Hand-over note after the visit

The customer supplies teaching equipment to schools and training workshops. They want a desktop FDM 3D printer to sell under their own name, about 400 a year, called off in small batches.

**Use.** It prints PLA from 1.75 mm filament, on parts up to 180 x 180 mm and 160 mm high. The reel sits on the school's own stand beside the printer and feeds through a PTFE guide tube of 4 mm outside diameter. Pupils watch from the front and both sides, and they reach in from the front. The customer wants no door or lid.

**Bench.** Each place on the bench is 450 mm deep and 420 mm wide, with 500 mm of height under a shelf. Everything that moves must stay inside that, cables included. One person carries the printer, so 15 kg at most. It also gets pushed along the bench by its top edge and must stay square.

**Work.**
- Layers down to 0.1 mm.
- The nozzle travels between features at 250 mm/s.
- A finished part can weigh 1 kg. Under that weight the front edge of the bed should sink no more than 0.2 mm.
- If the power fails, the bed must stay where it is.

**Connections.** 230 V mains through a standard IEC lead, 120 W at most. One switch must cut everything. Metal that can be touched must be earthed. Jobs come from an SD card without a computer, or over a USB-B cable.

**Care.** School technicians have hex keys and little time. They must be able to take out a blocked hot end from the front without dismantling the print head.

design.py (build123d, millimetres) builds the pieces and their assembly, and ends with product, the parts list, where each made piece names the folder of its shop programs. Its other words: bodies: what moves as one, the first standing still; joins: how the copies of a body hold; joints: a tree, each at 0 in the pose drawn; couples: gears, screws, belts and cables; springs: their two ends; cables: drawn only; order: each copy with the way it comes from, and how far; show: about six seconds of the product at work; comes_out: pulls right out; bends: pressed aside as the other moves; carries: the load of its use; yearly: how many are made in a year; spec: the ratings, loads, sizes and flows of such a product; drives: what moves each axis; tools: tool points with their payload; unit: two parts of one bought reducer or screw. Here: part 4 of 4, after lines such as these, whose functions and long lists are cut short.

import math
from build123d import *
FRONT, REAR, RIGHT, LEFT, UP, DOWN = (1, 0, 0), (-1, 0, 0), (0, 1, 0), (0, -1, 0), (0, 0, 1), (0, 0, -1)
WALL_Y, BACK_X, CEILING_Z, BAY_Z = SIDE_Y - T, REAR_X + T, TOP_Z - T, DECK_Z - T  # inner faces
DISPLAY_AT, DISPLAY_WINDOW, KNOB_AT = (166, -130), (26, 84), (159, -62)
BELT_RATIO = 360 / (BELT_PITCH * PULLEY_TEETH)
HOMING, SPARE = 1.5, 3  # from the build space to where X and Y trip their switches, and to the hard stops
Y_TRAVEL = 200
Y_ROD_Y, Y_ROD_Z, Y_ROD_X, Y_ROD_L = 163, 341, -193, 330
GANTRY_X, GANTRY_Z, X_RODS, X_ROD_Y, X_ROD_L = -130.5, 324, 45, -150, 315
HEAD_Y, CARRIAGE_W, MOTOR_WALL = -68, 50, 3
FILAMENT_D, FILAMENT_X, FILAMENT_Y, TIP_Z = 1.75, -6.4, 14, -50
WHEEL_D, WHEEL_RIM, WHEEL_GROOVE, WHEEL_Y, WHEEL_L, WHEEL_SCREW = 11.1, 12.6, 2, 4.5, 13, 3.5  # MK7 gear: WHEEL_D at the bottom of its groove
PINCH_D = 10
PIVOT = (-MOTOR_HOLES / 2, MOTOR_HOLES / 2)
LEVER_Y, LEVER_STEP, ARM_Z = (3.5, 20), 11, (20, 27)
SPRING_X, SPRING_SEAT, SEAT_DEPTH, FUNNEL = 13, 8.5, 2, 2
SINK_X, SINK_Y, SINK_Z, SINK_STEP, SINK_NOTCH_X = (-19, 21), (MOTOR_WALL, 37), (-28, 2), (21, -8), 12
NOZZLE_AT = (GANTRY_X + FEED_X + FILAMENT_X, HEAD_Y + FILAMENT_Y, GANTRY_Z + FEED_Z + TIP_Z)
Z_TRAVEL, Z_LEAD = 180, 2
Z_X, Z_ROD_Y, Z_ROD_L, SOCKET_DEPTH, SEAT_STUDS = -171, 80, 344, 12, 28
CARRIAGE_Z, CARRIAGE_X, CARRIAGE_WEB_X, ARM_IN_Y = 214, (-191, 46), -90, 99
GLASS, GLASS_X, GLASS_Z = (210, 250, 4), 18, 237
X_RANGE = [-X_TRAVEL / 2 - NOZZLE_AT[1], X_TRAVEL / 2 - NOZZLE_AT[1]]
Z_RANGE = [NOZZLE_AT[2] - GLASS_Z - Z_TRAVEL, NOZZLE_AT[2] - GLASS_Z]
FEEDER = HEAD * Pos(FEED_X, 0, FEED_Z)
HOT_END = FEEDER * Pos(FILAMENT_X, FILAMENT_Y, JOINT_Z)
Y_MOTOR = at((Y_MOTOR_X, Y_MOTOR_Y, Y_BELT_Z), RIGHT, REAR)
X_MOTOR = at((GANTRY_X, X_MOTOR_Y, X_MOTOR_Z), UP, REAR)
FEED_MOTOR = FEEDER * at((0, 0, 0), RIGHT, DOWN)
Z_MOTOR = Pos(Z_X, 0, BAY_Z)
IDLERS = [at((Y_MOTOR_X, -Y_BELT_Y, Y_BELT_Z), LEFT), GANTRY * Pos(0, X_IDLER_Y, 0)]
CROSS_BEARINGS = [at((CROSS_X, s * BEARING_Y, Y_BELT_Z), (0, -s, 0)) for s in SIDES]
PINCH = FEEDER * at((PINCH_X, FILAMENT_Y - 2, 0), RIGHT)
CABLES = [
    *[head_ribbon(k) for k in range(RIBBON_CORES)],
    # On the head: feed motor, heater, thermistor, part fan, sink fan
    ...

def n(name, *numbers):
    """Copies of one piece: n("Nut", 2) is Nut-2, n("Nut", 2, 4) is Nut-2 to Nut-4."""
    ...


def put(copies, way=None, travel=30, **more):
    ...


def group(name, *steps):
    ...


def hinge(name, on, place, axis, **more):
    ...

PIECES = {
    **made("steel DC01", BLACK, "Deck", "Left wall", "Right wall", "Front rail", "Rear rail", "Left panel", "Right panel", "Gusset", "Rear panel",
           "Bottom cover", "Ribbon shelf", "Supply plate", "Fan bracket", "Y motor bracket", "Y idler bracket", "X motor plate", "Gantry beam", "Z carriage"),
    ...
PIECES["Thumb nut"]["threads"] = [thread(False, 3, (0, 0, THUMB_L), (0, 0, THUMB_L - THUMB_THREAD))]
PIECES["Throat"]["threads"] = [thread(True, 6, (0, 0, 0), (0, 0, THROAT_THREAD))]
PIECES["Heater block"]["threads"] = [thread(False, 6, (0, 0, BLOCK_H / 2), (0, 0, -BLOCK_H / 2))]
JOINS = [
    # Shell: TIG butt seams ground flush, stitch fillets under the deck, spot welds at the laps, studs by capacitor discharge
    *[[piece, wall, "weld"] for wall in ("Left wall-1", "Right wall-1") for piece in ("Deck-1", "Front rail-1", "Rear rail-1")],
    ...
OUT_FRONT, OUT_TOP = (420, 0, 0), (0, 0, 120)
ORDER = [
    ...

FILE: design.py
    put("@left side", LEFT, 60), put("@right side", RIGHT, 60), put("Front rail-1", FRONT, 60), put("@rear rail", REAR, 60),
    put("Ribbon grommet-1", UP, 20), put("Wire grommet-1", DOWN, 60),
    put(n("Cable clip", 3, 4), path=[(0, 60, 0), OUT_FRONT]), put(n("Cable clip", 5, 6), path=[(0, -60, 0), OUT_FRONT]), put("Cable clip-7", path=[(0, 0, -60), OUT_FRONT]),
    # Z axis; the upper seats' nuts are tightened last, with the bed run to the top
    group("z motor", put(["Z motor stator-1", "Z motor rotor-1"]), put("Motor plug-4", FRONT), put("Coupling-1", UP), put("Lead screw-1", UP), put(n("Coupling screw", 1, 2), RIGHT)),
    *[group(f"upper seat {k}", put(f"Upper rod seat-{k}"), put(n("Foot limiter", 3 + 2 * k, 4 + 2 * k), DOWN)) for k in (1, 2)],
    *[put(f"@upper seat {k}", path=[(0, 0, -90), OUT_FRONT]) for k in (1, 2)], put(n("Flange nut", 9, 12), path=[(0, 0, -90), OUT_FRONT]),
    group("z switch", put("Z switch mount-1"), put(n("Foot limiter", 11, 12), FRONT), put(["Home switch-3", "Switch lever-3"], FRONT), put(n("Switch screw", 5, 6), FRONT)),
    put("@z switch", path=[(60, 0, 0), OUT_TOP]), put(n("Flange nut", 15, 16), path=[(60, 0, 0), OUT_TOP]),
    # Y drive
    group("left corner", put("Left corner block-1"), put([*n("Insert", 1, 2), "Insert-5", "Foot limiter-9"], REAR), put("Insert-7", RIGHT),
          put(["Shaft bearing inner-1", "Shaft bearing outer-1"], LEFT)),
    group("right corner", put("Right corner block-1"), put([*n("Insert", 3, 4), "Insert-6", "Foot limiter-10"], REAR), put("Insert-8", LEFT),
          put(["Shaft bearing inner-2", "Shaft bearing outer-2"], RIGHT)),
    group("cross shaft", put("Cross shaft-1"), put("@left corner", LEFT, 50), put("@right corner", RIGHT, 50), put("Shaft shim-1", LEFT), put("Shaft shim-2", RIGHT),
          put("Pulley-3", LEFT), put("Pulley-4", RIGHT), put(n("Set screw", 3, 4), FRONT)),
    put("@cross shaft", path=[(260, 0, 0), (0, 0, -70), (0, -400, 0)]), put(n("Flange nut", 13, 14), path=[(40, 0, 0), (0, 0, -90), OUT_FRONT]),
    put(n("Corner screw", 1, 2), REAR),
    group("y motor", put(["Motor stator-1", "Motor rotor-1"]), put("Motor plug-1", REAR), put("Y motor bracket-1", RIGHT), put(n("Motor screw", 1, 4), RIGHT),
          put("Pulley-1", RIGHT), put("Set screw-1", REAR)),
    put("@y motor", path=[(0, 0, -10), (0, -30, 0), (0, 0, -80), OUT_FRONT]), put("Flange nut-4", path=[(0, 0, -90), (0, -30, 0), OUT_FRONT]),
    group("y idler", put("Y idler bracket-1"), put("Idler bolt-1", RIGHT), put("Idler shim-1", LEFT), put(["Idler-1", "Idler sleeve-1"], LEFT),
          put("Idler shim-2", LEFT), put("Idler nut-1", LEFT)),
    put("@y idler", path=[(0, 0, -10), (0, 30, 0), (0, 0, -80), OUT_FRONT]), put("Flange nut-2", path=[(0, 0, -90), (0, 30, 0), OUT_FRONT]),
    group("y switch", put("Right rod holder-1"), put(n("Foot limiter", 3, 4), RIGHT), put(["Home switch-1", "Switch lever-1"], UP), put(n("Switch screw", 1, 2), UP)),
    group("left holder", put("Left rod holder-1"), put(n("Foot limiter", 1, 2), LEFT)),
    put("@left holder", path=[(0, 10, 0), (0, 0, -60), OUT_FRONT]), put(n("Flange nut", 5, 6), path=[(0, 70, 0), OUT_TOP]),
    put("@y switch", path=[(0, -8.5, 0), (0, 0, -60), OUT_FRONT]), put(n("Flange nut", 7, 8), path=[(0, -70, 0), OUT_TOP]),
    put(n("Cable clip", 1, 2), path=[(0, 0, -20), (0, -60, 0), OUT_TOP]),
    # Head; the throat's shank goes in with thermal paste
    group("hot end", put("Heater block-1"), put("Nozzle-1", DOWN), put("Throat-1", UP), put("Liner-1", UP, 40), put("Heater-1", RIGHT), put("Set screw-5", FRONT),
          put("Thermistor-1", RIGHT), put("Sensor set screw-1", DOWN), put("Heat sink-1", UP, 40), put("Long set screw-5", FRONT)),
    group("lever", put("Feed lever-1"), put("Release button-1", UP), put("Pinch shim-1", RIGHT), put(["Pinch bearing inner-1", "Pinch bearing outer-1"], RIGHT), put("Pinch screw-1", RIGHT)),
    group("feeder", put("@hot end"), put("Feed spring-1", UP), put("@lever", UP, 40)),
    group("feed motor", put(["Motor stator-3", "Motor rotor-3"]), put("Motor plug-3", DOWN), put("Drive wheel-1", RIGHT), put("Wheel set screw-1", DOWN), put("Motor guard-1", UP)),
    group("head", put("X carriage-1"), put(n("Bushing", 5, 6), RIGHT, 60), put("Bushing-7", RIGHT), put(n("Keeper screw", 6, 7), RIGHT),
          put([*n("Small insert", 1, 2), "Relief pad-1"], FRONT), put(["Cover insert-1", *n("Wall limiter", 1, 3)], LEFT),
          put("Head board-1", FRONT, 60), put(n("Head board screw", 1, 2), FRONT), put("@feed motor", LEFT), put(["Lever stop screw-1", "Pivot bush-1"], RIGHT, 50),
          put("@feeder", RIGHT, 60), put(n("Sink screw", 1, 2), RIGHT, 40), put("Pivot shim-1", RIGHT, 50), put("Long screw-1", RIGHT, 50),
          put("Sink fan-1", RIGHT), put(n("Long screw", 2, 5), RIGHT), put("Part fan-1", DOWN), put(n("Part fan screw", 1, 2), DOWN),
          put("Hot end guard-1", FRONT, 60), put(n("Guard screw", 1, 2), FRONT)),
    # Gantry; it is tightened on two gauge rods at the Y rods' spacing
    group("x motor", put(["Motor stator-2", "Motor rotor-2"]), put("Motor plug-2", REAR), put("X motor plate-1", UP), put(n("Motor screw", 5, 8), UP), put("Pulley-2", UP), put("Set screw-2", REAR)),
    group("idler end", put("Idler end-1"), put(["Bushing-3", "Insert-11"], REAR), put(["Bushing-4", "Insert-12"], FRONT), put(n("Insert", 19, 20), UP), put(n("Insert", 23, 24), RIGHT),
          put("Keeper screw-3", REAR), put("Keeper screw-4", FRONT), put(["Idler-2", "Idler sleeve-2"], LEFT), put("Idler pin-1", DOWN), put("Keeper screw-5", DOWN),
          put("Y belt clamp-2", RIGHT), put(n("Clamp screw", 3, 4), RIGHT)),
    group("gantry", put("Motor end-1"), put(["Bushing-1", "Insert-9", *n("Insert", 25, 26)], REAR), put(["Bushing-2", "Insert-10"], FRONT), put(n("Insert", 17, 18), UP),
          put(n("Insert", 13, 16), DOWN), put(n("Insert", 21, 22), LEFT), put("Keeper screw-1", REAR), put("Keeper screw-2", FRONT),
          put("Y belt clamp-1", LEFT), put(n("Clamp screw", 1, 2), LEFT), put("@x motor", DOWN), put(n("Gantry screw", 1, 2), DOWN),
          put(["Home switch-2", "Switch lever-2"], UP), put(n("Switch screw", 3, 4), UP), put(n("X rod", 1, 2), RIGHT, 40),
          put("Gantry beam-1", UP), put(n("Gantry screw", 5, 6), UP), put("@head", RIGHT, 280), put("@idler end", RIGHT, 40),
          put(["Long set screw-1", "Long set screw-3"], REAR), put(["Long set screw-2", "Long set screw-4"], FRONT), put(n("Gantry screw", 7, 8), UP),
          put("X belt-1", in_place="threaded"), put("X belt lock-1", path=[(0, 0, 14), (-60, 0, 0)]), put(n("Lock screw", 1, 2), DOWN), put(n("Gantry screw", 3, 4), DOWN, 60),
          put(n("Ribbon clip", 1, 2), UP), put("Ribbon clamp-1", REAR), put(n("Clamp screw", 5, 6), REAR)),
    put("@gantry", path=[(0, 0, -10), (190, 0, 0), (0, 0, -60), (0, -400, 0)]), put(n("Y rod", 1, 2), REAR, 350),
    put("Rod set screw-1", path=[(0, 50, 0), (0, 0, -60), OUT_FRONT]), put("Rod set screw-2", path=[(0, -50, 0), (0, 0, -60), OUT_FRONT]),
    # The Y belts are anchored, then tensioned at the brackets. The left cross pulley is locked last, with the gantry held square at the front
    put(n("Y belt", 1, 2), in_place="threaded"),
    put(n("Keeper screw", 8, 9), path=[(0, 90, 0), (10, 0, 0), OUT_TOP]), put(n("Keeper screw", 10, 11), path=[(0, -90, 0), (10, 0, 0), OUT_TOP]),
    put("Flange nut-1", path=[(0, 0, -90), (0, 30, 0), OUT_FRONT]), put("Flange nut-3", path=[(0, 0, -90), (0, -30, 0), OUT_FRONT]),
    put("Ribbon clamp-2", path=[(0, 0, 10), (0, 60, 0), OUT_FRONT]), put(n("Shelf screw", 1, 2), path=[(0, 0, -100), OUT_FRONT]),
    put(n("Shelf nut", 1, 2), path=[(0, 0, 10), OUT_FRONT]),
    put("Head cover-1", UP, 40), put("Short screw-1", LEFT, 15), put("Filament-1", UP, 90),
    # Bed
    group("bed support", put("Bed support-1"), put(n("Levelling screw", 1, 3), UP, 50), put(n("Nut", 2, 4), DOWN, 50), put([*n("Glass pad", 1, 2), *n("Glass stop", 1, 2)], UP),
          put(n("Bed spring", 1, 3), DOWN, 50)),
    group("bed", put("Z carriage-1"), put([*n("Z bushing", 1, 2), "Lead nut-1"], DOWN, 80), put(n("Bushing screw", 1, 8), DOWN), put(n("Lead nut screw", 1, 4), UP),
          put(n("Lock nut", 1, 8), UP, 50), put("Z stop screw-1", DOWN, 40), put("Nut-1", UP),
          put("@bed support", UP, 50), put(n("Adjuster spacer", 1, 3), DOWN), put(n("Thumb nut", 1, 3), DOWN)),
    put("@bed", FRONT, 420),
    *[group(f"lower seat {k}", put(f"Lower rod seat-{k}"), put(n("Foot limiter", 11 + 2 * k, 12 + 2 * k), DOWN)) for k in (1, 2)],
    put(n("Z rod", 1, 2), DOWN, 400), *[put(f"@lower seat {k}", DOWN, 60) for k in (1, 2)], put(n("Flange nut", 17, 20), DOWN, 60),
    # The lead screw is wound up through its nut, not pushed
    put("@z motor", DOWN, 400), put(n("Z motor screw", 1, 2), path=[(0, 0, 40), (-60, 0, 0)]), put(n("Z motor screw", 3, 4), path=[(0, 0, 40), OUT_FRONT]),
    # Electronics
    group("panel", put("Panel board-1"), put(["Encoder-1", "Encoder shaft-1"], UP), put("Display-1", UP)),
    put("@panel", path=[(0, 0, -14), (0, 20, 0), (0, 0, -60)]), put(n("Board screw", 5, 8), DOWN, 60), put(["Knob-1", "Knob cap-1"], UP),
    put("Controller-1", path=[(0, 2, 0), (0, 0, -5), (0, 18, 0), (0, 0, -60)]), put(n("Board screw", 1, 4), DOWN, 60),
    group("bay fan", put("Fan bracket-1"), put("Bay fan-1", REAR), put(n("Long screw", 6, 9), REAR), put(n("Lock nut", 9, 12), FRONT)),
    put("@bay fan", DOWN, 60), put(n("Flange nut", 21, 22), DOWN, 60),
    put(["Earth lug-1", "Earth lug-4"], DOWN, 60), put("Earth lug-5", DOWN, 60), put("Earth lug-6", DOWN, 60), put(["Earth nut-1", "Earth nut-4"], DOWN, 60),
    group("supply", put("Power supply-1"), put("Supply plate-1", UP), put(n("Short screw", 2, 3), UP)),
    put("@supply", DOWN, 60), put(n("Board screw", 9, 12), DOWN, 60),
    group("rear panel", put("Rear panel-1"), put(["Earth stud-2", *n("Weld stud", 23, 24), *n("Clinch nut", 11, 12)], FRONT), put("Earth lug-2", FRONT), put("Earth nut-2", FRONT),
          put("Mains inlet-1", REAR, 40), put(n("Inlet screw", 1, 2), REAR), put(n("Push-on terminal", 1, 3), FRONT)),
    put("@rear panel", REAR, 50), put(n("Case screw", 7, 10), REAR), put(n("Rod cap", 1, 2), REAR), put(n("Countersunk screw", 1, 4), REAR),
    put(n("Flange nut", 23, 24), path=[(20, 0, 0), (0, 0, -60)]),
    group("bottom", put("Bottom cover-1"), put("Earth stud-3", UP), put("Earth lug-3", UP), put("Earth nut-3", UP), put(n("Foot", 1, 4), DOWN)),
    put("@bottom", DOWN, 60), put(n("Case screw", 1, 6), DOWN),
    put("Glass-1", path=[(0, 0, 5), (320, 0, 0)]), put(n("Glass clip", 1, 2), LEFT, 15), put(n("Glass clip", 3, 4), RIGHT, 15),
]

FEED_PER_DEGREE = math.pi * WHEEL_D / 360

product = {
    "name": "Desktop FDM 3D printer",
    "yearly": 400,
    "pieces": PIECES,

    "bodies": {
        "frame": ["Deck-1"],
        "gantry": ["Motor end-1", "Idler end-1", *n("Bushing", 1, 4), *n("X rod", 1, 2), *n("Insert", 9, 26), *n("Keeper screw", 1, 5), *n("Long set screw", 1, 4), "X motor plate-1",
                   "Motor stator-2", "Motor plug-2", *n("Motor screw", 5, 8), *n("Gantry screw", 1, 8), "Idler pin-1", "Idler sleeve-2", "X belt-1", "Gantry beam-1",
                   *n("Y belt clamp", 1, 2), *n("Keeper screw", 8, 11), *n("Clamp screw", 1, 6), *n("Ribbon clip", 1, 2), "Ribbon clamp-1",
                   "Home switch-2", "Switch lever-2", *n("Switch screw", 3, 4)],
        "head": ["X carriage-1", *n("Bushing", 5, 7), "X belt lock-1", *n("Lock screw", 1, 2), "Part fan-1", *n("Part fan screw", 1, 2), "Head board-1",
                 *n("Keeper screw", 6, 7), "Relief pad-1", "Pivot shim-1", *n("Wall limiter", 1, 3),
                 *n("Small insert", 1, 2), *n("Head board screw", 1, 2), "Motor stator-3", "Motor plug-3", "Lever stop screw-1", "Pivot bush-1", *n("Long screw", 1, 5),
                 "Feed spring-1", "Heat sink-1", *n("Sink screw", 1, 2), "Long set screw-5", "Sink fan-1", "Throat-1", "Liner-1", "Heater block-1", "Nozzle-1",
                 "Heater-1", "Set screw-5", "Thermistor-1", "Head cover-1", "Cover insert-1", "Short screw-1", "Motor guard-1",
                 "Sensor set screw-1", "Hot end guard-1", *n("Guard screw", 1, 2)],
        "bed": ["Z carriage-1", "Lead nut-1", *n("Lead nut screw", 1, 4), *n("Z bushing", 1, 2), *n("Bushing screw", 1, 8), *n("Lock nut", 1, 8), "Z stop screw-1", *n("Nut", 1, 4),
                "Bed support-1", *n("Levelling screw", 1, 3), *n("Bed spring", 1, 3), *n("Adjuster spacer", 1, 3), *n("Thumb nut", 1, 3), *n("Glass pad", 1, 2),
                "Glass-1", *n("Glass clip", 1, 4), *n("Glass stop", 1, 2)],
        "y rotor": ["Motor rotor-1", "Pulley-1", "Set screw-1"],
        "cross shaft": ["Cross shaft-1", *n("Pulley", 3, 4), *n("Set screw", 3, 4), *n("Shaft bearing inner", 1, 2), *n("Shaft shim", 1, 2)],
        "y idler": ["Idler-1"],
        "x rotor": ["Motor rotor-2", "Pulley-2", "Set screw-2"],
        "x idler": ["Idler-2"],
        "z rotor": ["Z motor rotor-1", "Coupling-1", *n("Coupling screw", 1, 2), "Lead screw-1"],
        "feed": ["Motor rotor-3", "Drive wheel-1", "Wheel set screw-1"],
        "lever": ["Feed lever-1", "Release button-1", "Pinch bearing inner-1", "Pinch shim-1", "Pinch screw-1"],
        "pinch roller": ["Pinch bearing outer-1"],
        "filament": ["Filament-1"],
        "knob": ["Encoder shaft-1", "Knob-1", "Knob cap-1"],
    },
    "joins": JOINS,
    "joints": [
        # Each range runs from the home switch through the build space of 210 x 200 x 180 to the far hard stop
        {"name": "y", "type": "slide", "on": "frame", "moves": "gantry", "at": (GANTRY_X, Y_ROD_Y, Y_ROD_Z), "axis": FRONT, "range": [-SPARE, Y_TRAVEL + HOMING]},
        {"name": "x", "type": "slide", "on": "gantry", "moves": "head", "at": (GANTRY_X + X_RODS / 2, HEAD_Y + CARRIAGE_W / 2, GANTRY_Z), "axis": RIGHT,
         "range": [X_RANGE[0] - HOMING, X_RANGE[1] + SPARE]},
        {"name": "z", "type": "slide", "on": "frame", "moves": "bed", "at": (Z_X, Z_ROD_Y, CARRIAGE_Z), "axis": UP, "range": [Z_RANGE[0] - SPARE, Z_RANGE[1]]},
        hinge("y rotor", "frame", Y_MOTOR, RIGHT),
        hinge("cross shaft", "frame", CROSS_BEARINGS[1], RIGHT),
        hinge("y idler", "frame", IDLERS[0], RIGHT),
        hinge("x rotor", "gantry", X_MOTOR, UP),
        hinge("x idler", "gantry", IDLERS[1], UP),
        hinge("z rotor", "frame", Z_MOTOR, UP),
        hinge("feed", "head", FEED_MOTOR, LEFT),
        # With no filament in, the lever swings 3.6 the other way, until the roller meets the wheel
        hinge("lever", "head", FEEDER * Pos(PIVOT[0], LEVER_STEP - 4, PIVOT[1]), RIGHT, range=[0, 3.2], holds_by="hand"),
        hinge("pinch roller", "lever", PINCH, RIGHT),
        {"name": "filament", "type": "slide", "on": "head", "moves": "filament", "at": HOT_END.position, "axis": DOWN, "range": [-30, 11], "comes_out": True},
        hinge("knob", "frame", Pos(*KNOB_AT, BAY_Z - 8), UP),
    ],
    "couples": [
        {"follows": "y rotor", "drive": "y", "ratio": -BELT_RATIO, "between": ["Pulley-1", "Y belt clamp-2"], "belt": "Y belt-2"},
        {"follows": "cross shaft", "drive": "y rotor", "between": ["Pulley-4", "Pulley-1"], "belt": "Y belt-2"},
        {"follows": "y idler", "drive": "cross shaft", "between": ["Idler-1", "Pulley-3"], "belt": "Y belt-1"},
        {"follows": "x rotor", "drive": "x", "ratio": BELT_RATIO, "between": ["Pulley-2", "X belt lock-1"], "belt": "X belt-1"},
        {"follows": "x idler", "drive": "x rotor", "between": ["Idler-2", "Pulley-2"], "belt": "X belt-1"},
        {"follows": "z rotor", "drive": "z", "ratio": -360 / Z_LEAD, "between": ["Lead screw-1", "Lead nut-1"], "unit": True},
        {"follows": "filament", "drive": "feed", "ratio": FEED_PER_DEGREE, "between": ["Filament-1", "Drive wheel-1"], "friction": True},
        {"follows": "pinch roller", "drive": "filament", "ratio": 360 / (math.pi * PINCH_D), "between": ["Pinch bearing outer-1", "Filament-1"], "friction": True},
    ],
    "bends": [["Switch lever-1", "Idler end-1"], ["Switch lever-2", "X carriage-1"], ["Switch lever-3", "Z stop screw-1"]],
    "springs": [{"copy": "Feed spring-1", "from": ["head", (FEEDER * Pos(SPRING_X, FILAMENT_Y, SINK_STEP[1] - SEAT_DEPTH)).position],
                 "to": ["lever", (FEEDER * Pos(SPRING_X, FILAMENT_Y, ARM_Z[0] + SEAT_DEPTH)).position]}],
    # Peak is the holding torque at the pitch radius of 6.37, or through the screw at 30% efficiency; rated is 60% of it, where microstepping leaves 71%
    "drives": [
        {"joint": "y", "by": ["Motor stator-1", "Motor rotor-1"], "rated": 24, "peak": 40, "speed": 300},
        {"joint": "x", "by": ["Motor stator-2", "Motor rotor-2"], "rated": 24, "peak": 40, "speed": 300},
        {"joint": "z", "by": ["Z motor stator-1", "Z motor rotor-1"], "rated": 220, "peak": 370, "speed": 15},
        {"joint": "feed", "by": ["Motor stator-3", "Motor rotor-3"], "rated": 0.16, "peak": 0.26, "speed": 260},
    ],
    "tools": [{"on": "Nozzle-1", "at": NOZZLE_AT, "payload_kg": 0}, {"on": "Glass-1", "at": (GLASS_X, 0, GLASS_Z), "payload_kg": 1}],
    "carries": [{"on": ["Glass-1"], "newtons": 10}],
    # Rails: 100-240 V 1.5 A from the C14 inlet, fuse T3.15A in the live core; its two-pole rocker is the stop and cuts all drives and the heater.
    #        Earth goes to its own stud on the deck; a second stud bonds supply, rear panel and bottom cover.
    #        24 V 4.5 A from the LRS-100-24, fuse 4 A on the controller, 3 A used; 5 V from its LM2596, 0.3 A used; 3.3 V 0.1 A for the SD card from the panel's AMS1117.
    # Motors, 1.3 A a phase, each on an A4988, without encoder or brake: Y by four cores down the right corner, Z by four cores in the bay,
    #        X by four cores of the 20-way ribbon, feed by four of its cores and the head board.
    # Heater, 1.7 A, two ribbon cores each way: one IRLZ44NS sets its power, and a second in series, on a pin of its own, cuts it if the first shorts.
    #        Firmware opens both on a sensor fault or runaway; in a watchdog reset their pull-downs do.
    # Part fan: AO3400A, two cores. Sink fan: on 24 V, two cores. Thermistor: ADC7 with 4k7, two cores.
    # Home switches, closed at rest, to PB0-PB2: X by two cores of the ribbon, Y and Z by pairs down the right corner.
    # Bay fan: on 24 V, its own pair. Display, encoder and SD card: SPI and port pins, 12-way ribbon to the panel board.
    # USB: both data lines pass a USBLC6-2SC6 at the socket on their way to the CH340C.
    # The 20-way ribbon is a high-flex one with strands of 0.05; 14 of its cores go on to the head.
    # Ribbons and thin wires are 26 AWG (2 A), mains and 24 V 0.75 mm2, the hot end's leads PTFE.
    # At the boards the wires end in keyed JST XH and PH plugs, and the A4988 modules have stick-on sinks; neither is drawn
    "cables": CABLES,
    "order": ORDER,
    "show": [
        {"move": {"z": Z_RANGE[1] - 0.3, "x": -20, "y": 30, "knob": 120}, "seconds": 1.2},
        {"move": {"y": 170, "feed": 25}, "seconds": 0.8, "steady": True},
        {"move": {"x": 130, "feed": 50}, "seconds": 0.8, "steady": True},
        {"move": {"y": 30, "feed": 75}, "seconds": 0.8, "steady": True},
        {"move": {"x": -20, "feed": 100}, "seconds": 0.8, "steady": True},
        {"move": {"z": -60, "x": 0, "y": 0, "feed": 80}, "seconds": 2},
    ],
    "spec": {"size": [400, 370, 390], "grams": 12000, "volts": 230, "watts": 120, "hot": {"Heater-1": 260}},
}
